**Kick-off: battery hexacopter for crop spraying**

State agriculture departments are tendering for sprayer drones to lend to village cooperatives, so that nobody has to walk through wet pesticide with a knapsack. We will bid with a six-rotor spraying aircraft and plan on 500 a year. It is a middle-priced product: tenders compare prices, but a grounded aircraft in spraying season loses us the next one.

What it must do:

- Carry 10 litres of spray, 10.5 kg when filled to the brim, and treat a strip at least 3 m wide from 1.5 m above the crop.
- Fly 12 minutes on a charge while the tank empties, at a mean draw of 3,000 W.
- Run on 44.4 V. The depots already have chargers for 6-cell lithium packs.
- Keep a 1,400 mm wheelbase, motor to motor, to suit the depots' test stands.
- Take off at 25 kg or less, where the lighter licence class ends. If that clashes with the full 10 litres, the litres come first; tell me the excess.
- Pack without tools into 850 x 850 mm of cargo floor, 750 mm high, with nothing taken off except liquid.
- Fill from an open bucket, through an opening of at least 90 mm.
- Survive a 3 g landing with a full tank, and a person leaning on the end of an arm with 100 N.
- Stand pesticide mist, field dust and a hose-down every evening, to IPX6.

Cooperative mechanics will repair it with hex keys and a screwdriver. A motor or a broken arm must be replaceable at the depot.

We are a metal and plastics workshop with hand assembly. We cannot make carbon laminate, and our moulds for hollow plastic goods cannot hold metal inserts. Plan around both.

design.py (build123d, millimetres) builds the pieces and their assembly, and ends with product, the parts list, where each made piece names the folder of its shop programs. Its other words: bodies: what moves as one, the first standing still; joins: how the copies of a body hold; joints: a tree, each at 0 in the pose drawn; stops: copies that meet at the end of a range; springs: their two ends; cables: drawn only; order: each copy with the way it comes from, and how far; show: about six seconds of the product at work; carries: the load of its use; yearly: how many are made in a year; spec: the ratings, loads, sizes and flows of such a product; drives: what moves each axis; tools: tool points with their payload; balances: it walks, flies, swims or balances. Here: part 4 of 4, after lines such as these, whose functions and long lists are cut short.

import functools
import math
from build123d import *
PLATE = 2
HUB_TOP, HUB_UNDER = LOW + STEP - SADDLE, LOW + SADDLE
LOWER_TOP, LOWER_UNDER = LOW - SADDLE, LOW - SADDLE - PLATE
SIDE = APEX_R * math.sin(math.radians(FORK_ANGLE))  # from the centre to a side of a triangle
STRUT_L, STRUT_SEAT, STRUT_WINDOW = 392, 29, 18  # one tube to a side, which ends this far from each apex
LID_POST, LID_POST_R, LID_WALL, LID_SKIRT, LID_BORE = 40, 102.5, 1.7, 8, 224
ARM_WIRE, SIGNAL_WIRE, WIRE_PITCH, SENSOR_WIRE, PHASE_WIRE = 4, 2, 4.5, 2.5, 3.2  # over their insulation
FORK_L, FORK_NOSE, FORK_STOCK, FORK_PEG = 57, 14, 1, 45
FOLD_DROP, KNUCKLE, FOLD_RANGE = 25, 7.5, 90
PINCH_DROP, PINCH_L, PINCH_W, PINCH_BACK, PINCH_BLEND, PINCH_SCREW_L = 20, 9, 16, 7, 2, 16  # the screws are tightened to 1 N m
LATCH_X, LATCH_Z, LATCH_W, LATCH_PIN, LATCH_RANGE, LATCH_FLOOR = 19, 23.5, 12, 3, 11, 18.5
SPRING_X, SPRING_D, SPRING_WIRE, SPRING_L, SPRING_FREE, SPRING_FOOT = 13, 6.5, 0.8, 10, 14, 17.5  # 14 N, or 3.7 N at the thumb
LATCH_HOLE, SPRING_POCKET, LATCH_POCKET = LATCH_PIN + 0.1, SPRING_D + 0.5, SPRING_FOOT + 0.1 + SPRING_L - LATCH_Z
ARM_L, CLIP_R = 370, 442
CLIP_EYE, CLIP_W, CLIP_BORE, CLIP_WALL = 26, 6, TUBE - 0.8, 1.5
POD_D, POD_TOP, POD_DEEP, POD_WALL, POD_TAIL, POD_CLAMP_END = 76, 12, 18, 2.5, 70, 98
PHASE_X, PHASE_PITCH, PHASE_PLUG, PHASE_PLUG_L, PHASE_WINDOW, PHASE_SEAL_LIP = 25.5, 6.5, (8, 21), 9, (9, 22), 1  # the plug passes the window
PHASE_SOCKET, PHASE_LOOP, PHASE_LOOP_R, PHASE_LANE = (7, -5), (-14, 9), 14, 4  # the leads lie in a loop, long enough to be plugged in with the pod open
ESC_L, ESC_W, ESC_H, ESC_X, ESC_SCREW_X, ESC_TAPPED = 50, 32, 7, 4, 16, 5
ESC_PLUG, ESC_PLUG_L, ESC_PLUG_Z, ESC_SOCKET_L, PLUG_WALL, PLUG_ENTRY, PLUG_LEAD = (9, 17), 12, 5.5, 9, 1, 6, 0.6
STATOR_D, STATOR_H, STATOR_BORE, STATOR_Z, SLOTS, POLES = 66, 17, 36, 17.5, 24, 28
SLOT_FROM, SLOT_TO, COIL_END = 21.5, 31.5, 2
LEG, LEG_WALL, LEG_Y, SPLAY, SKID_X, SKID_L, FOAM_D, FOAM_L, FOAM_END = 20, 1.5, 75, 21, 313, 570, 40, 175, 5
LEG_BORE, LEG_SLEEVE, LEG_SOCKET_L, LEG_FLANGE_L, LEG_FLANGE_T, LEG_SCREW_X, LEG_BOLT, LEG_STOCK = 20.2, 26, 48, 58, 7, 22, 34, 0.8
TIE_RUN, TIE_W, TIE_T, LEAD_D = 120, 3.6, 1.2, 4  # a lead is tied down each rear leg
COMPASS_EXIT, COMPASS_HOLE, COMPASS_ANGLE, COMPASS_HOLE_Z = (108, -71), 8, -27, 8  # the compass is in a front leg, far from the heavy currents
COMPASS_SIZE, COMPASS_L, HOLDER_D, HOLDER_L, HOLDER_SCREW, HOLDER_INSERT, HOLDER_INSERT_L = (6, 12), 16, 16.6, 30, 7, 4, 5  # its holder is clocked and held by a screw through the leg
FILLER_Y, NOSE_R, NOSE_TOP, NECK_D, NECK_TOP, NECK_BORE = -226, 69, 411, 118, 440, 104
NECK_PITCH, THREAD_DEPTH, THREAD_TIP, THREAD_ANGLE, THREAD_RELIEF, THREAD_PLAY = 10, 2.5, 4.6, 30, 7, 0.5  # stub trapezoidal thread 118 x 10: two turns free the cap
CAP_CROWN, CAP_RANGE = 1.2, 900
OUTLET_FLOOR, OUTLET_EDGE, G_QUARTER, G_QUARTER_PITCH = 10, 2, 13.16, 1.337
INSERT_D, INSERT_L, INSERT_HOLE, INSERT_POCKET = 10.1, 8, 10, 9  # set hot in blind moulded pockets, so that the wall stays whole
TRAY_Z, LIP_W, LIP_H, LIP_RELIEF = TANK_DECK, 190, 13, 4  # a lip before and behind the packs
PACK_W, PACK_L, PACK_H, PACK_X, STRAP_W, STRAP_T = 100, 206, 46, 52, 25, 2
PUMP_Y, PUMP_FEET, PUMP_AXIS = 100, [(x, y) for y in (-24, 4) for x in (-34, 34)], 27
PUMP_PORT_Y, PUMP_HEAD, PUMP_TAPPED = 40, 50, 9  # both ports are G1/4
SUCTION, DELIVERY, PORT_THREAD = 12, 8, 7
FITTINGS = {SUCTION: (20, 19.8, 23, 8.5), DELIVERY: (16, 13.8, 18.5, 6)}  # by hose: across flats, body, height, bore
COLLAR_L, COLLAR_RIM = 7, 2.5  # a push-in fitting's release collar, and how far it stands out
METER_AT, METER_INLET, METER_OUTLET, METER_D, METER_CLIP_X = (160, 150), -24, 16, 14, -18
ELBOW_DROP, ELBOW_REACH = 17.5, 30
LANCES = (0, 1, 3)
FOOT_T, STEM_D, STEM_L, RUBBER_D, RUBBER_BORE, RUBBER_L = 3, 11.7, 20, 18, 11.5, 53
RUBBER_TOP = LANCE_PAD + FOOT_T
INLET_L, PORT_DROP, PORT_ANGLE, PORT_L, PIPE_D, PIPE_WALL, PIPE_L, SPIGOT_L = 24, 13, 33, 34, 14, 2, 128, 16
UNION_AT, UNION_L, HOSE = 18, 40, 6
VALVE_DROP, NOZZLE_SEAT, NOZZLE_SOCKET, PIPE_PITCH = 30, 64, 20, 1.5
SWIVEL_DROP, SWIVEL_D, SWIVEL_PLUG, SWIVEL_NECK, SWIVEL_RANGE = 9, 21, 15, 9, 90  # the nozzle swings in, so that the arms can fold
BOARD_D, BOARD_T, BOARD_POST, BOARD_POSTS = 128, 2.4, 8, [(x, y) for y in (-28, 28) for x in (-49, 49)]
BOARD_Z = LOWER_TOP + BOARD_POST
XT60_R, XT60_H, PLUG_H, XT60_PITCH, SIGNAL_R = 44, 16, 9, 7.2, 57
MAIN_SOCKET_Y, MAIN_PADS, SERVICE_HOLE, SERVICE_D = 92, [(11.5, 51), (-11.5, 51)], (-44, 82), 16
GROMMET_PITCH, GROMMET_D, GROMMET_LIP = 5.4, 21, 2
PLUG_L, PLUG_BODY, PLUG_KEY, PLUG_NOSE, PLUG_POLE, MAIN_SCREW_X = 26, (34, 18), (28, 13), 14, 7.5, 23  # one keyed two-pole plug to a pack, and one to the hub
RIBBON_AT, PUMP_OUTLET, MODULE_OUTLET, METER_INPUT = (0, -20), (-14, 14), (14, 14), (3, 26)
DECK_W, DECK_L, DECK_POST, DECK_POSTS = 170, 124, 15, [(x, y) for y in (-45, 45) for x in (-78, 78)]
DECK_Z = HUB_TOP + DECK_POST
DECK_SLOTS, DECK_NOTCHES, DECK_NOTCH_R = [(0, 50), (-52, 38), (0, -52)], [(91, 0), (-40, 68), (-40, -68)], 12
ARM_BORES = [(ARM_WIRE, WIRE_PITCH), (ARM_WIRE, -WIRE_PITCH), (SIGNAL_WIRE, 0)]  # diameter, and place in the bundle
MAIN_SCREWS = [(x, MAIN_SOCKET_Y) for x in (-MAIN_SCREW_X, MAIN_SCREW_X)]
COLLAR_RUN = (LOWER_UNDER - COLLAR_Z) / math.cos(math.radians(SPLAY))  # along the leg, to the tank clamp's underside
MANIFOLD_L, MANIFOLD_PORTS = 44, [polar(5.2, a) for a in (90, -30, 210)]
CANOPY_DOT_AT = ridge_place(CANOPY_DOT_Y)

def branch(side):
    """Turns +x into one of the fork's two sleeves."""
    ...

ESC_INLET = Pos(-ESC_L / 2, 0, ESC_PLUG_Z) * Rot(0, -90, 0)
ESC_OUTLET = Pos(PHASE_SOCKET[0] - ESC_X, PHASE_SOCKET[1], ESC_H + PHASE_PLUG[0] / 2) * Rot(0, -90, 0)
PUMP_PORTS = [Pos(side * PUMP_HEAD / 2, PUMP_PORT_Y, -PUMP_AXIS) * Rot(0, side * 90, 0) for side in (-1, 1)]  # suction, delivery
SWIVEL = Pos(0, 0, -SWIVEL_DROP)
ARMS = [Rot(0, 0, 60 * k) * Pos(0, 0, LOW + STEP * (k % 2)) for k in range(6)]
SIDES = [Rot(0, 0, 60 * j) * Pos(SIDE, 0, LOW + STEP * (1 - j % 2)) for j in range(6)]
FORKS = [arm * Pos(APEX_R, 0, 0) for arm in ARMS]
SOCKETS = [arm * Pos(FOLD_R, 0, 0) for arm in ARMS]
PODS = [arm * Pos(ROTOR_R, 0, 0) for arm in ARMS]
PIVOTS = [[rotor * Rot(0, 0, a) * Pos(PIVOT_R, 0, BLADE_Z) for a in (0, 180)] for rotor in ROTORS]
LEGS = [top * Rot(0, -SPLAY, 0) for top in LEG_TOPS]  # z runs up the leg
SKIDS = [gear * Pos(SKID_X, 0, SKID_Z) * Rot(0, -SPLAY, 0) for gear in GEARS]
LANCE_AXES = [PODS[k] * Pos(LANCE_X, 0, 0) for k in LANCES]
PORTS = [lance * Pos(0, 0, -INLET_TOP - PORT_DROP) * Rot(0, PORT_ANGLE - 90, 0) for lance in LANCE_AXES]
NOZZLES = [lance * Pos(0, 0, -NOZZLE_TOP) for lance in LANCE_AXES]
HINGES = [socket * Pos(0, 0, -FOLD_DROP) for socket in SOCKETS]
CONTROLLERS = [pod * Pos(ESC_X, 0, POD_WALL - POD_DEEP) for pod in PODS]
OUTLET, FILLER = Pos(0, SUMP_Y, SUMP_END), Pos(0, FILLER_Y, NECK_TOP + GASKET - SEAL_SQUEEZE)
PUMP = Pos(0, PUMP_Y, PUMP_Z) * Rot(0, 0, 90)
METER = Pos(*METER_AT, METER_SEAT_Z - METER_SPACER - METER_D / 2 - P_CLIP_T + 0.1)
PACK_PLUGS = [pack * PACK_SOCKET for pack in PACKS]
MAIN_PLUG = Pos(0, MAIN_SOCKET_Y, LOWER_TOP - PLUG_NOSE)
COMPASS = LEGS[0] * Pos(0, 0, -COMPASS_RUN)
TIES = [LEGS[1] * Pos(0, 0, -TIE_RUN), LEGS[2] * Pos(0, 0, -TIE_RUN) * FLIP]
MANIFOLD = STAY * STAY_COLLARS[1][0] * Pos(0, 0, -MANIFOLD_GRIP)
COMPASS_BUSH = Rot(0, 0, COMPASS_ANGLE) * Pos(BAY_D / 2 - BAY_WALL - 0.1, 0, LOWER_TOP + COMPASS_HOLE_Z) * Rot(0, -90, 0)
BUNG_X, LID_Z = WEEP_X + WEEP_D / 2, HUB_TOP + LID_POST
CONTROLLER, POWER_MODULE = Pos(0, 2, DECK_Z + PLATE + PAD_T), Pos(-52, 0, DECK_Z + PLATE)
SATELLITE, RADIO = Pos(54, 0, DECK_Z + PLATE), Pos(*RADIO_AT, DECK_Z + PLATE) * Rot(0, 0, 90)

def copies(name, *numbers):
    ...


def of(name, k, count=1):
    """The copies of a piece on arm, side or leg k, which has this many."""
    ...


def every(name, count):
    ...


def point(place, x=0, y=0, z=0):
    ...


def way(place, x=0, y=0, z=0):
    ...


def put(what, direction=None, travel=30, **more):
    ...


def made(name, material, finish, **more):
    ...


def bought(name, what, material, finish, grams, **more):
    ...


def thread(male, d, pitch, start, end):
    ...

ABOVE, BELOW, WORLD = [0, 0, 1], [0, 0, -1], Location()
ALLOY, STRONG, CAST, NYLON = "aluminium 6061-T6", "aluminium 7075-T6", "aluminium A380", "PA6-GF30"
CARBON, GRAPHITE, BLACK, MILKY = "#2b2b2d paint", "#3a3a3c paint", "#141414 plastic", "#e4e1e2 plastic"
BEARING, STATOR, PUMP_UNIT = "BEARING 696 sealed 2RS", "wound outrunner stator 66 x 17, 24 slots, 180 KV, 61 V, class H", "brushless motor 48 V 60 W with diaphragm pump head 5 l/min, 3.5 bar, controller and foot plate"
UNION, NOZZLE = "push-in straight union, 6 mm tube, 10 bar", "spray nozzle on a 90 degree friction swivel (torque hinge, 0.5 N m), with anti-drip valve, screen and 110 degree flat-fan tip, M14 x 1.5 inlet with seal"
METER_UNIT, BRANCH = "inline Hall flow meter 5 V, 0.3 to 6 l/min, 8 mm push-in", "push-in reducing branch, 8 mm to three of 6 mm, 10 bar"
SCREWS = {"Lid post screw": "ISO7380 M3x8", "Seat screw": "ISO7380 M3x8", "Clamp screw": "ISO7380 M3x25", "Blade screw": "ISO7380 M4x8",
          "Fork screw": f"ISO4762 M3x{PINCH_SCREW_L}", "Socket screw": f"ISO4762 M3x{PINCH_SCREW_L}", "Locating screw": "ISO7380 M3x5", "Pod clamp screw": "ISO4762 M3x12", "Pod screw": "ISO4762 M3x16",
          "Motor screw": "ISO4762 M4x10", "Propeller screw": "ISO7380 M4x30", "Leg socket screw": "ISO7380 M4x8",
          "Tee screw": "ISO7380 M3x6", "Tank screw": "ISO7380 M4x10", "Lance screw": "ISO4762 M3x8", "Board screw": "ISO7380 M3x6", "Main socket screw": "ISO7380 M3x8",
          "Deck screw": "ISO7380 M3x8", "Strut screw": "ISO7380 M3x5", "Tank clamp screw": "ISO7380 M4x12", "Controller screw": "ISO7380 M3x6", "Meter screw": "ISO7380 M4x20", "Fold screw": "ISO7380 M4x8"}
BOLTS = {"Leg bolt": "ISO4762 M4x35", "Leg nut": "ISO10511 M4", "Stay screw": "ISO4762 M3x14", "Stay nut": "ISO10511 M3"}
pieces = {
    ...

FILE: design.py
    **made("Lance foot", NYLON, BLACK), **made("Lance sleeve", "rubber EPDM", "black rubber"), **made("Lance inlet", NYLON, "#232325 plastic"),
    **made("Inlet stem", "stainless steel 316", "stainless steel"),
    **made("Lance pipe", ALLOY, CARBON, threads=[thread(True, PIPE_D, PIPE_PITCH, (PIPE_L, 0, 0), (PIPE_L - NOZZLE_SOCKET, 0, 0))]),
    **made("Power board", "FR4", "green plastic"), **made("Damping pad", "foam", "grey plastic"),
    **{name: {"bought": f"{size} stainless with locking patch", "finish": "blackened steel"} for name, size in SCREWS.items()},
    **{name: {"bought": f"{size} stainless", "finish": "blackened steel"} for name, size in BOLTS.items()},
    "Shaft clip": {"bought": "DIN6799 4", "finish": "blackened steel"}, "Canopy nut": {"bought": "CLINCH M3", "finish": "stainless steel"},
    "Compass screw": {"bought": "ISO7380 M3x8 brass with locking patch", "finish": "brass"}, "Compass insert": {"bought": "INSERT M3x5", "finish": "brass"},  # not magnetic
    **{name: bought(name, "flanged button head screw M3 x 6, ISO 7380-2, stainless, with locking patch", "stainless steel 304", "blackened steel", 0.7, threads=[thread(True, 3, 0.5, (0, 0, 0), (0, 0, -6))])[name]
       for name in ("Canopy screw", "Lid screw")},  # 0.25 N m: 14 MPa under the flange
    **{name: bought(name, "thick washer DIN 7349 M4, 12 x 1.6, stainless", "stainless steel 304", "blackened steel", 1.2)[name] for name in ("Tank washer", "Fold cap washer")},
    **bought("Balance putty", "two-part epoxy resin for balancing, filled", "epoxy resin", "#2f6fc0 plastic", 0.18),
    **bought("Disc spring", "disc spring DIN 2093 C, 16 x 8.2 x 0.4, 154 N, stainless", "stainless spring steel 301", "stainless steel", 0.45, flexible=True),
    **bought("Fold spring", "disc spring DIN 2093 A, 12.5 x 6.2 x 0.7, 660 N, stainless", "stainless spring steel 301", "stainless steel", 0.5, flexible=True),
    **bought("Fold washer", "shim ring 6.2 x 13 x 0.5, hard, stainless", "stainless spring steel 301", "stainless steel", 0.4),
    **bought("Wave washer", "wave spring washer 6.2 x 8.8 x 0.15, for 6 mm shaft, 20 N", "stainless spring steel 301", "stainless steel", 0.04, flexible=True),
    **bought("Latch pin", "hardened dowel pin 3 m6 x 20, stainless, ISO 8734 C1", "stainless steel 420", "stainless steel", 1.1),
    "Bearing outer ring": {"bought": BEARING}, "Bearing inner ring": {"bought": BEARING},
    **bought("Fold bush", "flanged bronze bush 6 x 8 x 4.5, flange 13 x 1", "phosphor bronze", "bronze", 1.7),
    **bought("Blade bush", "wrapped composite bush 8 x 10 x 12", "mild steel strip with sintered bronze and PTFE lining", "tin-plated steel", 2.5),
    **bought("Stator core", STATOR, "electrical steel", "#3f7d4a paint", 175), **bought("Stator winding", STATOR, "copper", "copper", 95),
    **bought("Magnet ring", "outrunner rotor ring 73 x 18, 28 NdFeB magnets in a steel back iron", "steel and NdFeB", "nickel", 85),
    **bought("Speed controller", "potted FOC speed controller 12S, 61 V, 80 A peak, with sealed keyed sockets, supply current limit set to 35 A", "FR4 in resin", "black plastic", 60,
             threads=[thread(False, 3, 0.5, (x, 0, 0), (x, 0, ESC_TAPPED)) for x in (-ESC_SCREW_X, ESC_SCREW_X)]),
    **bought("Controller plug", "keyed cable plug, two 60 A poles and two signal pins, IP67", "PA6 and brass", "#f0b400 plastic", 4),
    **bought("Phase plug", "keyed three-pole motor plug, 60 A, IP67", "PA6 and brass", "#f0b400 plastic", 5),
    **bought("Blade washer", "ptfe shim washer 8.4 x 16 x 0.5, black", "PTFE", BLACK, 0.16),
    **bought("Tank insert", "knurled heat-set insert M4 x 8, 10.4 over the knurl, brass", "brass", "brass", 4.5, threads=[thread(False, 4, 0.7, (0, 0, 0), (0, 0, -INSERT_L))]),
    **bought("Vent valve", "snap-in duckbill check valve for a 4 mm hole, opens at 5 mbar", "rubber FKM", "black rubber", 0.3),
    **bought("Cable tie", "cable tie 3.6 x 140, nylon, 180 N", "PA6", BLACK, 0.7, flexible=True),
    **bought("Compass bush", "slit rubber sealing bush for an 8 mm hole and a 2.5 mm lead", "rubber EPDM", "black rubber", 0.5),
    **bought("Canopy plug", "blanking plug for a 4 mm hole", "rubber", "black rubber", 0.1),
    **bought("Outlet elbow", "push-in elbow G1/4, 12 mm tube, with strainer, 10 bar", "PBT", BLACK, 27, threads=[thread(True, G_QUARTER, G_QUARTER_PITCH, (0, 0, 0), (0, 0, PORT_THREAD))]),
    **bought("Pump body", PUMP_UNIT, "nylon and aluminium", BLACK, 268, threads=[thread(False, G_QUARTER, G_QUARTER_PITCH, point(port), point(port, z=-PUMP_TAPPED)) for port in PUMP_PORTS]),
    **bought("Pump rotor", PUMP_UNIT, "aluminium and steel", "black paint", 120),
    **{name: bought(name, f"push-in fitting G1/4, {hose} mm tube, straight, 10 bar", "PBT", BLACK, grams, threads=[thread(True, G_QUARTER, G_QUARTER_PITCH, (0, 0, 0), (0, 0, -PORT_THREAD))])[name]
       for name, hose, grams in (("Suction fitting", SUCTION, 10), ("Delivery fitting", DELIVERY, 6))},
    **bought("Flow meter", METER_UNIT, "POM", BLACK, 30), **bought("Meter collar", METER_UNIT, "POM", "#26309a plastic", 0.4),
    **bought("Meter clip", "nylon P-clip 14 mm, 10 wide, M4, black", "PA6", BLACK, 1.1, flexible=True),
    **bought("Meter spacer", "aluminium round spacer M4 x 10, plain, outside 8", "aluminium", "aluminium", 0.97),
    **bought("Manifold", BRANCH, "PBT", "#1c1e3a plastic", 16), **bought("Manifold collar", BRANCH, "POM", "#26309a plastic", 0.4),
    **bought("Hose union", UNION, "PBT", BLACK, 5), **bought("Union collar", UNION, "POM", "#26309a plastic", 0.3),
    **bought("Nozzle socket", NOZZLE, "POM", BLACK, 8, threads=[thread(False, PIPE_D, PIPE_PITCH, (0, 0, 14), (0, 0, 0))]),
    **bought("Nozzle body", NOZZLE, "POM", BLACK, 35), **bought("Nozzle cap", NOZZLE, "POM", "#3f8f4a plastic", 8),
    **bought("Battery", "hard-case lithium battery pack 6S 22.2 V 16 Ah 25C, with a polarised two-pole socket, 250 A slow fuse, protection, balancer and thermistor", "ABS", "#1b1b1c plastic", 2050),
    **bought("Battery strap", "hook-and-loop webbing strap 25 x 2 mm", "fabric", "#4a4a4c plastic", 22),
    **bought("Board post", "hexagon standoff M3 x 8, female-female, 5.5 across flats, brass", "brass", "brass", 1.3, threads=[thread(False, 3, 0.5, (0, 0, 0), (0, 0, BOARD_POST))]),
    **bought("Deck post", "hexagon standoff M3 x 15, female-female, 5.5 across flats, brass", "brass", "brass", 2.5, threads=[thread(False, 3, 0.5, (0, 0, 0), (0, 0, DECK_POST))]),
    **bought("Lid post", "hexagon standoff M3 x 40, female-female, 5.5 across flats, brass", "brass", "brass", 6.5, threads=[thread(False, 3, 0.5, (0, 0, 0), (0, 0, LID_POST))]),
    **bought("Arm power socket", "XT60 board socket, 60 A", "PA6 and brass", "#f0b400 plastic", 3.5), **bought("Arm power plug", "XT60 cable plug, 60 A", "PA6 and brass", "#f0b400 plastic", 3.5),
    **bought("Main socket", "polarised two-pole anti-spark battery panel socket with a sealed flange, 180 A, 400 A peak", "PA6 and brass", "#c0281e plastic", 38, threads=[thread(False, 3, 0.5, (x, 0, 0), (x, 0, 6)) for x, _ in MAIN_SCREWS]),
    **bought("Main plug", "polarised two-pole anti-spark battery plug, 180 A, 400 A peak", "PA6 and brass", "#c0281e plastic", 34),
    **bought("Pack plug", "polarised two-pole battery plug with shrouded contacts, 180 A, 400 A peak", "PA6 and brass", BLACK, 34),
    **bought("Grommet", "slit rubber sealing grommet for a 16 mm hole and two 4 mm leads, 2 mm panel", "rubber EPDM", "black rubber", 1.8),
    **bought("Flight controller", "flight controller 5 V 3 W, with gyros, accelerometers and barometer", "aluminium", "#55575c paint", 87),
    **bought("Power module", "power module 11 to 60 V in, 5 V 5 A out, fused", "aluminium", "black paint", 41),
    **bought("Radio receiver", "radio receiver 2.4 GHz, 5 V", "ABS", BLACK, 16), **bought("Satellite receiver", "GNSS receiver, 5 V", "ABS", BLACK, 45),
    **bought("Compass", "potted three-axis compass 5 V, 16 x 12 x 6", "FR4 in resin", BLACK, 2),
}

bodies, joins, joints, stops, springs, drives = {"frame": ["Hub plate-1"]}, [], [], [], [], []


def blades(k):
    return of("Blade clockwise" if k % 2 else "Blade anticlockwise", k // 2, 2)


for k in range(6):
    n, across = k + 1, way(ARMS[k], y=1)
    arm, latch_, rotor = f"arm {n}", f"latch {n}", f"rotor {n}"
    bodies[arm] = [c for name, count in (("Arm socket", 1), ("Fold bush", 2), ("Socket screw", 1), ("Locating screw", 1), ("Latch pin", 1), ("Latch spring", 1), ("Arm tube", 1), ("Pod top", 1),
                                         ("Pod bottom", 1), ("Pod clamp screw", 4), ("Pod screw", 2), ("Speed controller", 1), ("Stator carrier", 1), ("Motor screw", 4), ("Stator core", 1),
                                         ("Stator winding", 1), ("Bearing outer ring", 2), ("Controller plug", 1), ("Phase plug", 1), ("Phase seal", 1), ("Pod gasket", 1), ("Arm bung", 1),
                                         ("Controller screw", 2)) for c in of(name, k, count)]
    bodies[latch_] = of("Latch", k)
    bodies[rotor] = [c for name, count in (("Motor bell", 1), ("Magnet ring", 1), ("Motor shaft", 1), ("Shaft clip", 1), ("Bearing inner ring", 2), ("Propeller hub", 1), ("Propeller plate", 1),
                                           ("Propeller screw", 2), ("Blade pin", 2), ("Blade screw", 2), ("Blade washer", 4), ("Disc spring", 2), ("Wave washer", 1), ("Balance putty", 2)) for c in of(name, k, count)]
    joins += [[f"Fork-{n}", s, "clamp"] for s in copies("Strut", (k + 1) % 6 + 1, (k - 1) % 6 + 1)]
    joins += [[f"{a}-{n}", f"{b}-{n}", how] for a, b, how in (
        ("Controller plug", "Speed controller", "press"), ("Phase plug", "Speed controller", "press"), ("Latch pin", "Arm socket", "press"), ("Arm socket", "Arm tube", "clamp"), ("Pod top", "Arm tube", "clamp"),
        ("Stator core", "Stator carrier", "glue"), ("Magnet ring", "Motor bell", "glue"), ("Motor shaft", "Motor bell", "press"),
        ("Shaft clip", "Motor shaft", "snap"), ("Pod gasket", "Pod bottom", "glue"), ("Phase seal", "Pod top", "press"), ("Arm bung", "Arm tube", "press"))]
    joins += [[b, f"Arm socket-{n}", "press"] for b in of("Fold bush", k, 2)] + [[p, f"Propeller hub-{n}", "press"] for p in of("Blade pin", k, 2)]
    joins += [[f"Wall bush-{n}", "Bay wall-1" if k % 2 else "Deck wall-1", "press"], [f"Canopy nut-{n}", "Hub plate-1", "press"]]
    joins += [[bead, f"Motor bell-{n}", "glue"] for bead in of("Balance putty", k, 2)]
    joins += [[f"Arm power socket-{n}", f"Arm power plug-{n}", "press"]]  # sprung contacts hold this and the battery plugs
    joins += [[f"Arm power socket-{n}", "Power board-1", "solder"]]
    joins += [[b, f"Stator carrier-{n}", "press"] for b in of("Bearing outer ring", k, 2)]
    first = {latch_: LATCH_RANGE, **({f"nozzle {n}": SWIVEL_RANGE} if k in LANCES else {})}
    joints += [{"name": f"fold {n}", "type": "hinge", "on": "frame", "moves": arm, "at": point(HINGES[k]), "axis": across, "range": [0, FOLD_RANGE], "after": first,
                "holds_by": [f"Latch-{n}", f"Fork-{n}"]},
               {"name": latch_, "type": "hinge", "on": arm, "moves": latch_, "at": point(SOCKETS[k], LATCH_X, 0, LATCH_Z), "axis": across, "range": [0, LATCH_RANGE]},
               {"name": rotor, "type": "hinge", "on": arm, "moves": rotor, "at": point(PODS[k], z=STATOR_Z), "axis": BELOW if k % 2 else ABOVE}]
    stops += [{"joint": f"fold {n}", "at": a, "between": [f"Arm socket-{n}", f"Fork-{n}"]} for a in (0, FOLD_RANGE)]
    stops += [{"joint": latch_, "at": a, "between": [f"Latch-{n}", f"{piece}-{n}"]} for a, piece in ((0, "Fork"), (LATCH_RANGE, "Arm socket"))]
    springs += [{"copy": f"Latch spring-{n}", "from": [arm, point(SOCKETS[k], LATCH_X + SPRING_X, 0, SPRING_FOOT + 0.1)], "to": [latch_, point(SOCKETS[k], LATCH_X + SPRING_X, 0, LATCH_Z + LATCH_POCKET)]}]
    drives += [{"joint": rotor, "by": [f"Stator core-{n}", f"Magnet ring-{n}"], "rated": 1.65, "peak": 3.4, "speed": 6200 * 6, "brake": False}]
    for i, blade in enumerate(blades(k)):
        name = f"blade {n}{'ab'[i]}"
        bodies[name] = [blade, *of("Blade bush", 2 * k + i)]
        joins += [[*reversed(bodies[name]), "press"]]
        joints += [{"name": name, "type": "hinge", "on": rotor, "moves": name, "at": point(PIVOTS[k][i]), "axis": ABOVE, "range": [-90, 90], "holds_by": [of("Blade washer", 2 * k + i, 2)[1], blade]}]
for i, k in enumerate(LANCES):
    n, name, swivel = i + 1, f"lance {k + 1}", f"nozzle {k + 1}"
    bodies[f"arm {k + 1}"] += [f"Lance foot-{n}", f"Lance sleeve-{n}", *of("Lance screw", i, 2)]
    bodies[name] = [f"{piece}-{n}" for piece in ("Lance inlet", "Inlet stem", "Lance pipe", "Hose union", "Nozzle socket")] + of("Union collar", i, 2)
    bodies[swivel] = [f"Nozzle body-{n}", f"Nozzle cap-{n}"]
    joins += [[f"{a}-{n}", f"{b}-{n}", how] for a, b, how in (("Lance sleeve", "Lance foot", "press"), ("Lance sleeve", "Lance inlet", "press"), ("Lance inlet", "Lance pipe", "glue"),
                                                              ("Lance inlet", "Inlet stem", "overmould"))]
    joins += [[c, f"Hose union-{n}", "press"] for c in (f"Inlet stem-{n}", *of("Union collar", i, 2))]  # grab rings bite the tubes until a collar is pushed
    joins += [[f"Nozzle cap-{n}", f"Nozzle body-{n}", "press"]]  # a quarter-turn bayonet
    joints += [{"name": name, "type": "hinge", "on": f"arm {k + 1}", "moves": name, "at": point(LANCE_AXES[i], z=-RUBBER_TOP - RUBBER_L / 2), "axis": way(ARMS[k], y=1),
                "range": [-15, 15], "flexes": f"Lance sleeve-{n}"}]  # the rubber bends every way, and further in a knock
    joints += [{"name": swivel, "type": "hinge", "on": name, "moves": swivel, "at": point(NOZZLES[i] * SWIVEL), "axis": way(ARMS[k], y=1), "range": [0, SWIVEL_RANGE],
                "holds_by": [f"Nozzle socket-{n}", f"Nozzle body-{n}"]}]
    bodies[f"arm {k + 1}"] += of("Hose clip", i)
    joins += [[f"Hose clip-{n}", f"Arm tube-{k + 1}", "clamp"]]
bodies["pump rotor"], bodies["filler cap"] = ["Pump rotor-1"], ["Filler cap-1", "Filler gasket-1", "Vent valve-1"]
joints += [{"name": "pump", "type": "hinge", "on": "frame", "moves": "pump rotor", "at": point(PUMP, z=-PUMP_AXIS), "axis": way(PUMP, y=1)},
           {"name": "filler cap", "type": "screw", "on": "frame", "moves": "filler cap", "at": [0, FILLER_Y, NECK_TOP], "axis": ABOVE, "pitch": NECK_PITCH, "range": [0, CAP_RANGE], "comes_out": True}]
drives += [{"joint": "pump", "by": ["Pump body-1", "Pump rotor-1"], "rated": 0.13, "peak": 0.25, "speed": 3500 * 6, "brake": False}]
joins += [[c, "Tank-1", "press"] for c in every("Tank insert", 13)] + [[c, "Tank-1", "weld"] for c in ("Filler neck-1", "Outlet boss-1")]
joins += [[c, f"Skid-{i // 2 + 1}", "press"] for i, c in enumerate(every("Skid sleeve", 4))]
joins += [["Battery strap-1", c, "tie"] for c in ("Battery-1", "Battery-2", "Battery tray-1")]
joins += [["Cable tie-1", "Leg-2", "tie"], ["Cable tie-2", "Leg-3", "tie"]]
joins += [[c, "Deck-1", "glue"] for c in ("Damping pad-1", "Power module-1", "Radio receiver-1", "Satellite receiver-1")]  # double-sided tape, which peels off
joins += [["Flight controller-1", "Damping pad-1", "glue"], *[[c, "Battery tray-1", "glue"] for c in every("Battery grip", 2)]]
joins += [["Main plug-1", "Main socket-1", "press"], *[[f"Pack plug-{n}", f"Battery-{n}", "press"] for n in (1, 2)]]
joins += [["Bay wall-1", "Lower plate-1", "glue"], ["Deck wall-1", "Hub plate-1", "glue"], ["Wall seal-1", "Hub plate-1", "glue"], ["Wall seal-2", "Deck lid-1", "glue"]]
joins += [["Canopy plug-1", "Canopy-1", "press"], ["Compass bush-1", "Bay wall-1", "press"], ["Grommet-1", "Lower plate-1", "press"]]
joins += [["Compass-1", "Compass holder-1", "glue"], ["Compass insert-1", "Compass holder-1", "press"]]
joins += [["Meter clip-1", "Flow meter-1", "clamp"], *[["Manifold stay-1", c, "clamp"] for c in ("Leg-2", "Manifold-1")]]
joins += [*[[c, "Flow meter-1", "press"] for c in every("Meter collar", 2)], ["Manifold collar-1", "Manifold-1", "press"]]
joins += [["Filler gasket-1", "Filler cap-1", "press"], ["Vent valve-1", "Filler cap-1", "snap"]]


def triangle_group(a):
    """Three forks and three struts; two corners are drawn back to let the last fork in, and then all three are pushed home together."""
    b, c = a + 2, a + 4
    ab, bc, ca = [of("Strut", (k + 1) % 6) for k in (a, b, c)]
    along = lambda k, side, length=1: [length * v for v in way(FORKS[k] * branch(side), x=1)]
    back = FORK_L - STRUT_SEAT + 2
    corner = {"group": f"corner {b + 1}", "steps": [put(of("Fork", b)), put(ab, along(b, -1), 40), put(bc, along(b, 1), 40)]}
    aside = {**{copy: along(c, -1, back) for copy in of("Fork", b) + ab + bc}, f"Fork-{a + 1}": along(c, 1, back)}
    steps = [put(ca), put(of("Fork", a), along(c, 1), 40), corner, put([f"@corner {b + 1}"], along(a, 1), 40), put(of("Fork", c), along(a, -1), 40, aside=aside)]
    for k in (a, b, c):
        steps += [put(of("Strut screw", k, 2), ABOVE, 10), *[put([screw], way(FORKS[k] * branch(side), y=1), PINCH_SCREW_L + 2) for screw, side in zip(of("Fork screw", k, 2), (1, -1))]]
    return {"group": f"triangle {a + 1}", "steps": steps}


def leg_side(i):
    return way(LEGS[i], y=1 if i % 2 else -1)


def gear_group(g):
    steps = [put(of("Skid", g))]
    for i in (2 * g, 2 * g + 1):
        low, high = of("Tee screw", i, 2)
        if i == 0:
            steps += [{"group": "compass", "steps": [put(["Compass holder-1"]), put(["Compass insert-1"], way(LEGS[0], x=-1), 10), put(["Compass-1"], way(LEGS[0], z=1), 20)]},
                      {"group": "compass leg", "steps": [put(["Leg-1"]), put(["@compass"], way(LEGS[0], z=-1), 65), put(["Compass screw-1"], way(LEGS[0], x=-1), 15)]}]
        steps += [put(of("Skid tee", i), leg_side(i), 240), put([low], way(LEGS[i], z=-1), 10), put(of("Leg", i) if i else ["@compass leg"], way(LEGS[i], z=1), 40), put([high], way(LEGS[i], x=-1), 10)]
    steps += [put([c], way(SKIDS[g], y=s), FOAM_L) for c, s in zip(of("Skid sleeve", g, 2), (-1, 1))]
    return {"group": f"gear {g + 1}", "steps": steps}


def leg_bolt_steps(*numbers):
    """Bolts 0 to 3 go through the leg sockets, 4 to 7 through the tank clamps."""
    return [step for n in numbers for step in (put(of("Leg bolt", n), leg_side(n % 4), 40), put(of("Leg nut", n), [-v for v in leg_side(n % 4)], 12))]


def arm_steps(k):
    """The bell is balanced on its shaft. Both plugs go in with the pod's lower half held open, and the phase leads are then laid in their loop."""
    n, out, inward, across, back = k + 1, way(ARMS[k], x=1), way(ARMS[k], x=-1), way(ARMS[k], y=1), way(ARMS[k], y=-1)
    rings = [list(pair) for pair in zip(of("Bearing outer ring", k, 2), of("Bearing inner ring", k, 2))]
    return [
        {"group": f"bell {n}", "steps": [put(of("Motor bell", k)), put(of("Magnet ring", k), BELOW), put(of("Motor shaft", k), ABOVE, 45), put(of("Balance putty", k, 2), in_place="poured")]},
        {"group": f"motor {n}", "steps": [put(of("Stator carrier", k)), put(rings[0], BELOW, 10), put(rings[1], ABOVE, 10), put(of("Stator core", k) + of("Stator winding", k), ABOVE),
                                          put(of("Wave washer", k), ABOVE, 10), put([f"@bell {n}"], ABOVE, 45), put(of("Shaft clip", k), inward, 15)]},
        {"group": f"pod top {n}", "steps": [put(of("Pod top", k)), put([f"@motor {n}"], ABOVE), put(of("Motor screw", k, 4), BELOW), put(of("Phase seal", k), BELOW, 10)]},
        {"group": f"pod bottom {n}", "steps": [put(of("Pod bottom", k)), put(of("Speed controller", k), ABOVE), put(of("Controller screw", k, 2), BELOW, 10), put(of("Pod gasket", k), ABOVE, 10),
                                               *[put(of(plug, k), path=[[8 * v for v in inward], [0, 0, 30]]) for plug in ("Controller plug", "Phase plug")]]},
        {"group": f"arm {n}", "steps": [put(of("Arm socket", k)), *[put([bush], side, 15) for bush, side in zip(of("Fold bush", k, 2), (across, back))], put(of("Arm tube", k), out, 60),
                                        put(of("Locating screw", k), across, 10), put(of("Socket screw", k), across, PINCH_SCREW_L + 2), *[put(of("Hose clip", i), out, 280) for i in range(3) if LANCES[i] == k],
                                        put(of("Arm bung", k), out, 55), put([f"@pod top {n}"], ABOVE), put([f"@pod bottom {n}"], BELOW), put(of("Pod clamp screw", k, 4), ABOVE), put(of("Pod screw", k, 2), BELOW)]},
        put([f"@arm {n}"], out, 30), put(of("Fold pin", k), across, 42), *[put([c], back, 15) for c in of("Fold washer", k) + of("Fold spring", k, 2) + of("Fold cap washer", k) + of("Fold screw", k)],
        put(of("Latch spring", k), ABOVE, 15), put(of("Latch", k), ABOVE, 20), put(of("Latch pin", k), across, 24)]


def lance_steps(i):
    slant = way(PORTS[i], z=1)
    return [put(of("Lance foot", i), BELOW), put(of("Lance screw", i, 2), BELOW), put(of("Lance sleeve", i), BELOW),
            {"group": f"lance {i + 1}", "steps": [put(of("Inlet stem", i)), put(of("Lance inlet", i), way(PORTS[i], z=-1), 12), put(of("Lance pipe", i), BELOW), put(of("Nozzle socket", i) + of("Nozzle body", i) + of("Nozzle cap", i), BELOW),
                                                  put(of("Hose union", i) + of("Union collar", i, 2), slant)]}, put([f"@lance {i + 1}"], BELOW)]


def propeller_steps(k):
    """Both blades come from one matched pair, and the propeller is checked on a balancing mandrel."""
    washers, names = of("Blade washer", k, 4), [f"blade {k + 1}{side}" for side in "ab"]
    return [*[{"group": name, "steps": [put(bodies[name][:1]), put(bodies[name][1:], ABOVE, 15)]} for name in names],
            {"group": f"propeller {k + 1}", "steps": [put(of("Propeller hub", k)), put(of("Blade pin", k, 2), BELOW), put(washers[0::2], ABOVE), *[put([f"@{name}"], ABOVE) for name in names],
                                                      put(washers[1::2], ABOVE), put(of("Disc spring", k, 2), ABOVE), put(of("Propeller plate", k), ABOVE), put(of("Blade screw", k, 2), ABOVE)]},
            put([f"@propeller {k + 1}"], ABOVE), put(of("Propeller screw", k, 2), ABOVE)]


order = [
    put(["Hub plate-1"]), put(every("Canopy nut", 6), BELOW, 10), put(["Wall seal-1"], BELOW), put(every("Clamp seat", 6), BELOW), put(every("Seat screw", 12), ABOVE),
    put(every("Deck post", 4), ABOVE), put(of("Deck screw", 1, 4), BELOW), put(every("Lid post", 6), ABOVE), put(every("Lid post screw", 6), BELOW), put(["Deck wall-1"], ABOVE, 45),
    put(every("Clamp base", 6), ABOVE), triangle_group(1), put(["@triangle 2"], ABOVE, 60), put(every("Clamp cap", 6), ABOVE), put(every("Clamp screw", 12), BELOW),
    triangle_group(0), put(["@triangle 1"], BELOW, 80), put(every("Lower clamp base", 6), BELOW),
    {"group": "board", "steps": [put(["Power board-1"]), put(every("Arm power socket", 6), ABOVE)]},
    {"group": "lower plate", "steps": [put(["Lower plate-1"]), put(every("Leg socket", 4), BELOW), put(every("Leg socket screw", 8), ABOVE), put(["Grommet-1"], ABOVE), put(["Main socket-1"], ABOVE),
                                       put(every("Main socket screw", 2), BELOW), put(every("Board post", 4), ABOVE), put(of("Board screw", 1, 4), BELOW), put(["@board"], ABOVE),
                                       put(every("Board screw", 4), ABOVE), put(["Bay wall-1"], ABOVE, 45), put(["Compass bush-1"], way(COMPASS_BUSH, z=1), 10)]},
    put(["@lower plate"], BELOW, 60), put(of("Clamp screw", 1, 12), BELOW),
    gear_group(0), gear_group(1),
    {"group": "meter", "steps": [put(["Flow meter-1", *every("Meter collar", 2)]), put(["Meter clip-1"], [-1, 0, 0], 15)]},
    {"group": "tank", "steps": [put(["Tank-1"]), put(every("Tank insert", 8), ABOVE, 15), put(copies("Tank insert", *range(9, 14)), BELOW, 15), put(["Filler neck-1"], ABOVE), put(["Outlet boss-1"], BELOW),
                                put(["Battery tray-1"], ABOVE), put(every("Tank washer", 4), ABOVE), put(every("Tank screw", 4), ABOVE), put(every("Battery grip", 2), ABOVE),
                                {"group": "pump", "steps": [put(["Pump body-1", "Pump rotor-1"]), put(["Suction fitting-1"], [0, -1, 0], 12), put(["Delivery fitting-1"], [0, 1, 0], 12)]},
                                put(["@pump"], BELOW, 90), put(of("Tank washer", 2, 4), BELOW, 90), put(of("Tank screw", 1, 4), BELOW, 90), put(["Outlet elbow-1"], BELOW),
                                *[put([c], BELOW) for c in ("Meter spacer-1", "@meter", "Tank washer-13", "Meter screw-1")],
                                put(every("Tank clamp", 4), ABOVE, 90), put(of("Tank washer", 1, 4), ABOVE, 100), put(every("Tank clamp screw", 4), ABOVE, 100),
                                put(["@gear 1"], way(LEGS[0], z=-1), 320), *leg_bolt_steps(4, 5), put(["Manifold stay-1"], way(LEGS[1], z=1), 70)]},
    put(["@tank"], way(LEGS[0], z=-1), 60), *leg_bolt_steps(0, 1), put(["@gear 2"], way(LEGS[2], z=-1), 320), *leg_bolt_steps(2, 3, 6, 7),
    put(["Manifold-1", "Manifold collar-1"], ABOVE, 20), *[step for i, s in enumerate((-1, 1)) for step in (put(of("Stay screw", i), [0, s, 0], 20), put(of("Stay nut", i), [0, -s, 0], 8))],
    *[step for k in range(6) for step in arm_steps(k)], put(every("Arm power plug", 6), ABOVE),
    *[put(of("Wall bush", j), way(SIDES[j], x=-1), 15) for j in range(6)],
    put(["Deck-1"], ABOVE), put(every("Deck screw", 4), ABOVE), put(["Damping pad-1", "Power module-1", "Radio receiver-1", "Satellite receiver-1"], ABOVE), put(["Flight controller-1"], ABOVE),
    {"group": "lid", "steps": [put(["Deck lid-1"]), put(["Wall seal-2"], BELOW, 15)]}, put(["@lid"], ABOVE, 45), put(every("Lid screw", 6), ABOVE, 10),
    *[step for i in range(3) for step in lance_steps(i)], put(every("Cable tie", 2), in_place="tied"),
    put(["Canopy-1"], ABOVE, 70), put(every("Canopy screw", 6), ABOVE), put(["Canopy plug-1"], way(CANOPY_DOT_AT, z=1), 10), *[step for k in range(6) for step in propeller_steps(k)],
    put(every("Battery", 2), path=[[0, 0, LIP_H + 2], [0, 240, 0]]), put(["Battery strap-1"], in_place="threaded"), put(every("Pack plug", 2), [0, 1, 0], 20), put(["Main plug-1"], BELOW, 20),
    {"group": "cap", "steps": [put(["Filler cap-1"]), put(["Filler gasket-1"], BELOW), put(["Vent valve-1"], ABOVE, 16)]}, put(["@cap"], ABOVE, 30, lead=NECK_PITCH, at=[0, FILLER_Y, NECK_TOP]),
]


def cable(d, finish, *through):
    return {"d": d, "finish": finish, "through": [list(p) for p in through]}


def on(body, place, x, y, z, *heading):
    return [body, point(place, x, y, z), way(place, *heading)]


def arm_lead(k, d, finish, start, z):
    """From the board through the wall's bush, the strut, the fork, the arm and its bung to the speed controller's plug. z: its place in the bundle."""
    side, sleeve, arm = SIDES[(k + 1) % 6], FORKS[k] * branch(1), f"arm {k + 1}"
    rise = BOARD_Z + BOARD_T + start[2] - side.position.Z
    x = start[0] - SIDE
    crest = max(rise + 11, -9)
    dive = [on("frame", side, x + 24, start[1], rise + 1, 0.2, 0, -1)] if rise > 0 else []  # keeps clear of the hub plate's edge
    duck = [] if k % 2 == 0 else [on("frame", side, -51, start[1], z / 4 - 6.5, 1, 0, 0.3)]  # and of the deck's
    slack = [on(arm, SOCKETS[k], 68 + 33 * i, 9 * (-1) ** i, z, 1, 0, 0) for i in range(8)]  # it snakes in the tube, and pays out 40 mm when the arm folds
    return cable(d, finish, on("frame", side, x, start[1], rise, 0, 0, 1), on("frame", side, x + 12, start[1], crest, 1, 0, 0), *dive, *duck, on("frame", side, -26, 0, z, 1, 0, 0),
                 on("frame", side, -9, 0, z, 1, 0, 0), on("frame", side, 3, -14, z, 0, -1, 0), on("frame", sleeve, STRUT_SEAT, 0, z, -1, 0, 0),
                 on("frame", FORKS[k], 8, 0, z, 1, 0, 0), on(arm, SOCKETS[k], 42, 0, z, 1, 0, 0), *slack, on(arm, PODS[k], BUNG_X - 1, 0, z, 1, 0, 0), on(arm, PODS[k], -62, 0, z, 1, 0, 0),
                 on(arm, CONTROLLERS[k] * ESC_INLET, 0, z * 0.9, ESC_PLUG_L, 0, 0, -1))


def phase_lead(k, n, finish):
    """From the stator through the pod's roof and round a loop to the phase plug. n: its lane, from -1 inside to 1 outside."""
    arm, pod, y, r, (cx, cy) = f"arm {k + 1}", PODS[k], n * PHASE_PITCH, PHASE_LOOP_R + n * PHASE_LANE, PHASE_LOOP
    return cable(PHASE_WIRE, finish, on(arm, pod, PHASE_X, y, STATOR_Z - COIL_END, 0, 0, -1), on(arm, pod, PHASE_X, y, POD_TOP - POD_WALL, 0, 0, -1),
                 on(arm, pod, 16 + n, 3 + 5 * n, 1.3, -1, 0.6, 0), on(arm, pod, cx, cy + r, 1, -1, 0, 0), on(arm, pod, cx - r, cy, -0.5, 0, -1, 0), on(arm, pod, cx, cy - r, -3, 1, 0, -0.15),
                 on(arm, CONTROLLERS[k] * ESC_OUTLET, 0, -y, PHASE_PLUG_L, 0, 0, -1))


def spray_hose(i, *lead):
    """From the manifold past the fold's pin and through the clip to the lance."""
    k = LANCES[i]
    return cable(HOSE, "clear", on("frame", MANIFOLD, *MANIFOLD_PORTS[i], MANIFOLD_L - 10, 0, 0, 1), on("frame", MANIFOLD, *MANIFOLD_PORTS[i], MANIFOLD_L + 3, 0, 0, 1), *lead,
                 on("frame", FORKS[k], 8, 21, -32, 1, 0, 0), on(f"arm {k + 1}", SOCKETS[k], 60, 13, -30, 1, -0.15, 0.06), on(f"arm {k + 1}", ARMS[k], CLIP_R, 0, -CLIP_EYE, 1, 0, 0),
                 on(f"arm {k + 1}", ARMS[k], 570, 0, -32, 1, 0, -0.15), on(f"lance {k + 1}", PORTS[i], 0, 0, UNION_AT + UNION_L, 0, 0, -1), on(f"lance {k + 1}", PORTS[i], 0, 0, UNION_AT + UNION_L - 14, 0, 0, -1))


def fixed(x, y, z, *heading):
    return on("frame", WORLD, x, y, z, *heading)


def through_grommet(side):
    return [fixed(SERVICE_HOLE[0] + side * GROMMET_PITCH / 2, SERVICE_HOLE[1], z, 0, 0, -1) for z in (LOWER_TOP + GROMMET_LIP, LOWER_UNDER - GROMMET_LIP)]


def in_fitting(i, hose):
    """A hose's way into one of the pump's fittings, down to its stop."""
    return [on("frame", PUMP * PUMP_PORTS[i], 0, 0, z, 0, 0, 1 if i else -1) for z in (COLLAR_RIM, FITTINGS[hose][2] + 2 * COLLAR_RIM)[::1 if i else -1]]


def down_the_leg(tie, down):
    """A lead's way along a rear leg, clear of the packs' way out."""
    return [on("frame", tie, 0, (LEG + LEAD_D) / 2, down * run, 0, 0, down) for run in (-30, 30)]


# Supply rails
#   44.4 V (50.4 full), two fused 6S packs in series, 90 A in hover with a full tank and 210 A at the controllers' limit: two keyed pack plugs, 16 mm2 leads, keyed anti-spark main plug (the isolator), power board
#   44.4 V, 30 A rated and 35 A at its set limit to each speed controller: XT60 on the board, a twisted pair of 4 mm2 silicone wires through strut, fork and arm, the controller plug;
#     the phase plug and three 2.5 mm2 wires, 100 to 125 long, on to the stator
#   44.4 V, 2 A to the pump: fuse and XT30 on the board, one sheathed lead with its throttle wire through the grommet
#   5 V, 5 A from the power module (fused on the board): flight controller, which feeds satellite receiver, compass, radio receiver and flow meter
# Signals: a ribbon, soldered to the board, brings the flight controller's six throttles, the pump's throttle and the flow pulses; from a sealed plug, a twisted pair runs on to each speed controller.
# There are no brakes, encoders or stop button: the radio's kill switch disarms all drives, and pulling the main plug cuts them off.
# The boards stand within two sealed walls under a lid, and each lead leaves through a bush that grips it.
# The arm leads wear braid at the fold, and the long hoses are tied to the struts
# Liquid: calibrated polyurethane hose, 12, 8 and 6 mm; each end is held by the collet of a 10 bar push-in fitting.
RED, DARK = "#b0201a rubber", "black rubber"
BOARD_TOP, DECK_TOP = BOARD_Z + BOARD_T, DECK_Z + PLATE
_, POLE_Y, POLE_Z = point(PACK_PLUGS[0], z=-PLUG_L)
ARM_STARTS = [(XT60_R, XT60_PITCH / 2, XT60_H + PLUG_H), (XT60_R, -XT60_PITCH / 2, XT60_H + PLUG_H), (SIGNAL_R, 0, 0)]
cables = [arm_lead(k, d, finish, start, z) for k in range(6) for (d, z), start, finish in zip(ARM_BORES, ARM_STARTS, (RED, DARK, "white rubber"))]
cables += [phase_lead(k, n, finish) for k in range(6) for n, finish in zip((-1, 0, 1), (RED, DARK, "#2040a0 rubber"))]
cables += [cable(7.5, finish, fixed(s * (PACK_X + PLUG_POLE), POLE_Y, POLE_Z, 0, 1, 0), fixed(s * 48, POLE_Y + 26, POLE_Z + 27, -s * 0.5, -0.1, 1), fixed(s * 24, POLE_Y - 8, POLE_Z + 48, -s * 0.5, -1, 0.1),
                 on("frame", MAIN_PLUG, s * PLUG_POLE, 0, -PLUG_L, 0, 0, 1)) for s, finish in ((1, RED), (-1, DARK))]
cables += [cable(7.5, RED, fixed(PACK_X - PLUG_POLE, POLE_Y, POLE_Z, 0, 1, 0), fixed(0, POLE_Y + 36, POLE_Z - 8, -1, 0, 0), fixed(PLUG_POLE - PACK_X, POLE_Y, POLE_Z, 0, -1, 0))]

cables += [cable(7.5, finish, fixed(x, MAIN_SOCKET_Y - PLUG_BODY[1] / 2, LOWER_TOP + 10, 0, -1, 0.9), fixed(x, y + 15, BOARD_TOP + 14, 0, -1, 0), fixed(x, y, BOARD_TOP, 0, -0.3, -1))
           for (x, y), finish in zip(MAIN_PADS, (RED, DARK))]
cables += [
    cable(LEAD_D, DARK, fixed(*PUMP_OUTLET, BOARD_TOP, 0, 0, 1), fixed(-39, 22, BOARD_TOP + 13, -1, 0.7, 0), fixed(-51, 56, BOARD_TOP + 14, 0, 1, 0), *through_grommet(-1), fixed(-85, 92, 510, -1, 0.1, -0.5),
          *down_the_leg(TIES[1], 1), fixed(-176, 125, 345, 0, 0.6, -1), fixed(-140, 176, 280, 1, 0.3, -0.6), fixed(-80, 190, 268, 1, -0.2, 0.4), fixed(-52, 160, 306, 0, -1, 0.5),
          on("frame", PUMP, 25, 52, -PUMP_AXIS, -1, 0, 0)),
    cable(LEAD_D, DARK, fixed(*METER_INPUT, BOARD_TOP, 0, 0, 1), fixed(-24, 24, BOARD_TOP + 19, -1, 0, 0), fixed(-42, 56, BOARD_TOP + 17, 0, 1, 0), *through_grommet(1), fixed(0, 70, 520, 1, 0, 0),
          fixed(85, 86, 492, 1, 0.1, -0.3), *down_the_leg(TIES[0], -1), fixed(184, 96, 335, 0.1, 0.15, -1), fixed(172, 112, 297, -0.7, 0.6, -0.5), on("frame", METER, 0, -11, 0, 0, 1, 0)),
    cable(3.5, RED, fixed(*MODULE_OUTLET, BOARD_TOP, 0, 0, 1), fixed(-6, 20, DECK_Z - 12, -1, 0.3, 0.1), fixed(*DECK_SLOTS[1], DECK_TOP - 1, -0.3, -0.3, 1), on("frame", POWER_MODULE, 0, 20, 7, 0, -1, 0)),
    cable(4, "grey rubber", fixed(*RIBBON_AT, BOARD_TOP, 0, 0, 1), fixed(0, 25, DECK_Z - 20, 0, 1, 0), fixed(*DECK_SLOTS[0], DECK_TOP - 1, 0, 0, 1), on("frame", CONTROLLER, 0, 33, 8.5, 0, -1, 0)),
    cable(SENSOR_WIRE, DARK, on("frame", POWER_MODULE, 0, -20, 7, 0, -1, 0), fixed(-28, -50, DECK_TOP + 10, 1, 0, 0), on("frame", CONTROLLER, -12, -33, 8.5, 0, 1, 0)),
    cable(SENSOR_WIRE, DARK, on("frame", SATELLITE, 0, 24, 5, 0, 1, 0), fixed(32, 50, DECK_TOP + 10, -1, 0, 0), on("frame", CONTROLLER, 13, 33, 8.5, 0, -1, 0)),
    cable(SENSOR_WIRE, DARK, on("frame", COMPASS, 0, 0, HOLDER_L, 0, 0, 1), on("frame", LEGS[0], -5.5, 0, -COLLAR_RUN, 0, 0, 1), on("frame", LEGS[0], -5.5, 0, -LEG_BOLT + 8, 0, 0, 1),
          fixed(*COMPASS_EXIT, LOWER_TOP - 1, 0, 0.3, 1), fixed(111, -62, LOWER_TOP + 7, 0, 1, 0.2), *[on("frame", COMPASS_BUSH, 0, 0, z, 0, 0, 1) for z in (-5, GROMMET_LIP)],
          fixed(40, -55, HUB_UNDER - 8, -1, -0.2, 0.4), fixed(*DECK_SLOTS[2], DECK_TOP - 1, -0.2, 0, 1), on("frame", CONTROLLER, 0, -33, 8.5, 0, 1, 0)),
    cable(2, DARK, on("frame", RADIO, 0, 19, 5.5, 0, 1, 0), fixed(17, -42, DECK_TOP + 9, -1, 0.5, 0.3), on("frame", CONTROLLER, 12, -33, 8.5, 0, 1, 0)),
    cable(SUCTION, "clear", on("frame", OUTLET, 0, 10, -OUTLET_FLOOR - ELBOW_DROP, 0, 1, 0), on("frame", OUTLET, 0, ELBOW_REACH + 4, -OUTLET_FLOOR - ELBOW_DROP, 0, 1, 0), fixed(0, -24, 205, 0, 0, 1),
          fixed(-22, -14, 265, -0.4, 0.2, 1), *in_fitting(0, SUCTION)),
    cable(DELIVERY, "clear", *in_fitting(1, DELIVERY), fixed(-2, 188, 296, 1, 0, -0.8), fixed(70, 160, 262, 1, -0.25, 0), on("frame", METER, METER_INLET - 6, 0, 0, 1, 0, 0), on("frame", METER, METER_INLET + 14, 0, 0, 1, 0, 0)),
    cable(DELIVERY, "#1a2070 plastic", on("frame", METER, METER_OUTLET - 14, 0, 0, 1, 0, 0), on("frame", METER, METER_OUTLET, 0, 0, 1, 0, 0), fixed(194, 150, 320, -0.35, 0, 1), fixed(137, 150, 445, -0.35, 0, 1),
          on("frame", MANIFOLD, 0, 0, -COLLAR_RIM, 0, 0, 1), on("frame", MANIFOLD, 0, 0, 16, 0, 0, 1)),
    spray_hose(0, fixed(165, 140, 548, 0.6, -0.8, -0.3), fixed(195, 55, 528, 0.2, -1, 0), fixed(228, 24, 530, 1, -0.2, 0)),
    spray_hose(1, fixed(112, 190, 562, -0.3, 1, 0.3)),
    spray_hose(2, fixed(90, 160, 562, -1, 0.2, 0), fixed(10, 196, 548, -1, 0, 0), fixed(-90, 185, 540, -1, -0.4, 0), fixed(-185, 80, 556, -0.3, -1, 0), fixed(-226, -14, 566, -1, -0.5, 0.1)),
]


def on_arms(name, value, arms=range(6)):
    return {f"{name} {k + 1}": value for k in arms}


def stowed(share):
    """Nozzles swung in, and both blades of each rotor laid along its arm."""
    return {**on_arms("nozzle", share * SWIVEL_RANGE, LANCES), **{f"blade {k + 1}{side}": share * turn for k in range(6) for side, turn in (("a", 90), ("b", -90))}}


product = {
    "name": "Agricultural spraying hexacopter, 1400 mm wheelbase",
    "yearly": 500,
    "pieces": pieces, "bodies": bodies, "joins": joins, "joints": joints, "stops": stops, "springs": springs, "cables": cables, "order": order, "drives": drives,
    "tools": [{"on": "Tank-1", "at": [0, -20, 330], "payload_kg": 10.5}],
    "balances": True,
    "carries": [{"on": ["Tank-1"], "newtons": 105}],
    "show": [{"move": {**stowed(1), **on_arms("latch", LATCH_RANGE), "filler cap": CAP_RANGE}, "seconds": 0.8}, {"move": on_arms("fold", FOLD_RANGE), "seconds": 1}, {"move": on_arms("fold", 0), "seconds": 1},
             {"move": {**stowed(0), **on_arms("latch", 0), "filler cap": 0}, "seconds": 0.8},
             {"move": on_arms("rotor", 360), "seconds": 1}, {"move": {**on_arms("rotor", 2160), "pump": 1800}, "seconds": 2.5, "steady": True}],
    # Hover takes 4,000 W with a full tank (48 N and 1.43 N m a rotor) and 2,100 W empty. Loads: a rotor's peak thrust, a hand on a pod, and the full tank with the packs in a 3 g landing.
    "spec": {"grams": 17500, "volts": 44.4, "watts": 3000, "run_hours": 0.2,
             "loads": [{"on": "Propeller hub-2", "newtons": 120, "way": ABOVE}, {"on": "Pod top-3", "newtons": 100, "way": BELOW}, {"on": "Tank-1", "newtons": 445, "way": BELOW}],
             "flows": [{"of": "water", "bar": 0.03, "in": [0, FILLER_Y, NOSE_TOP], "out": point(OUTLET, 0, ELBOW_REACH - 2, -OUTLET_FLOOR - ELBOW_DROP), "bore": 7},
                       *[{"of": "water", "bar": 3.5, "in": point(port, z=UNION_AT + UNION_L - 10), "out": point(nozzle_, z=-NOZZLE_SEAT - 26), "bore": 1} for port, nozzle_ in zip(PORTS, NOZZLES)]]},
}
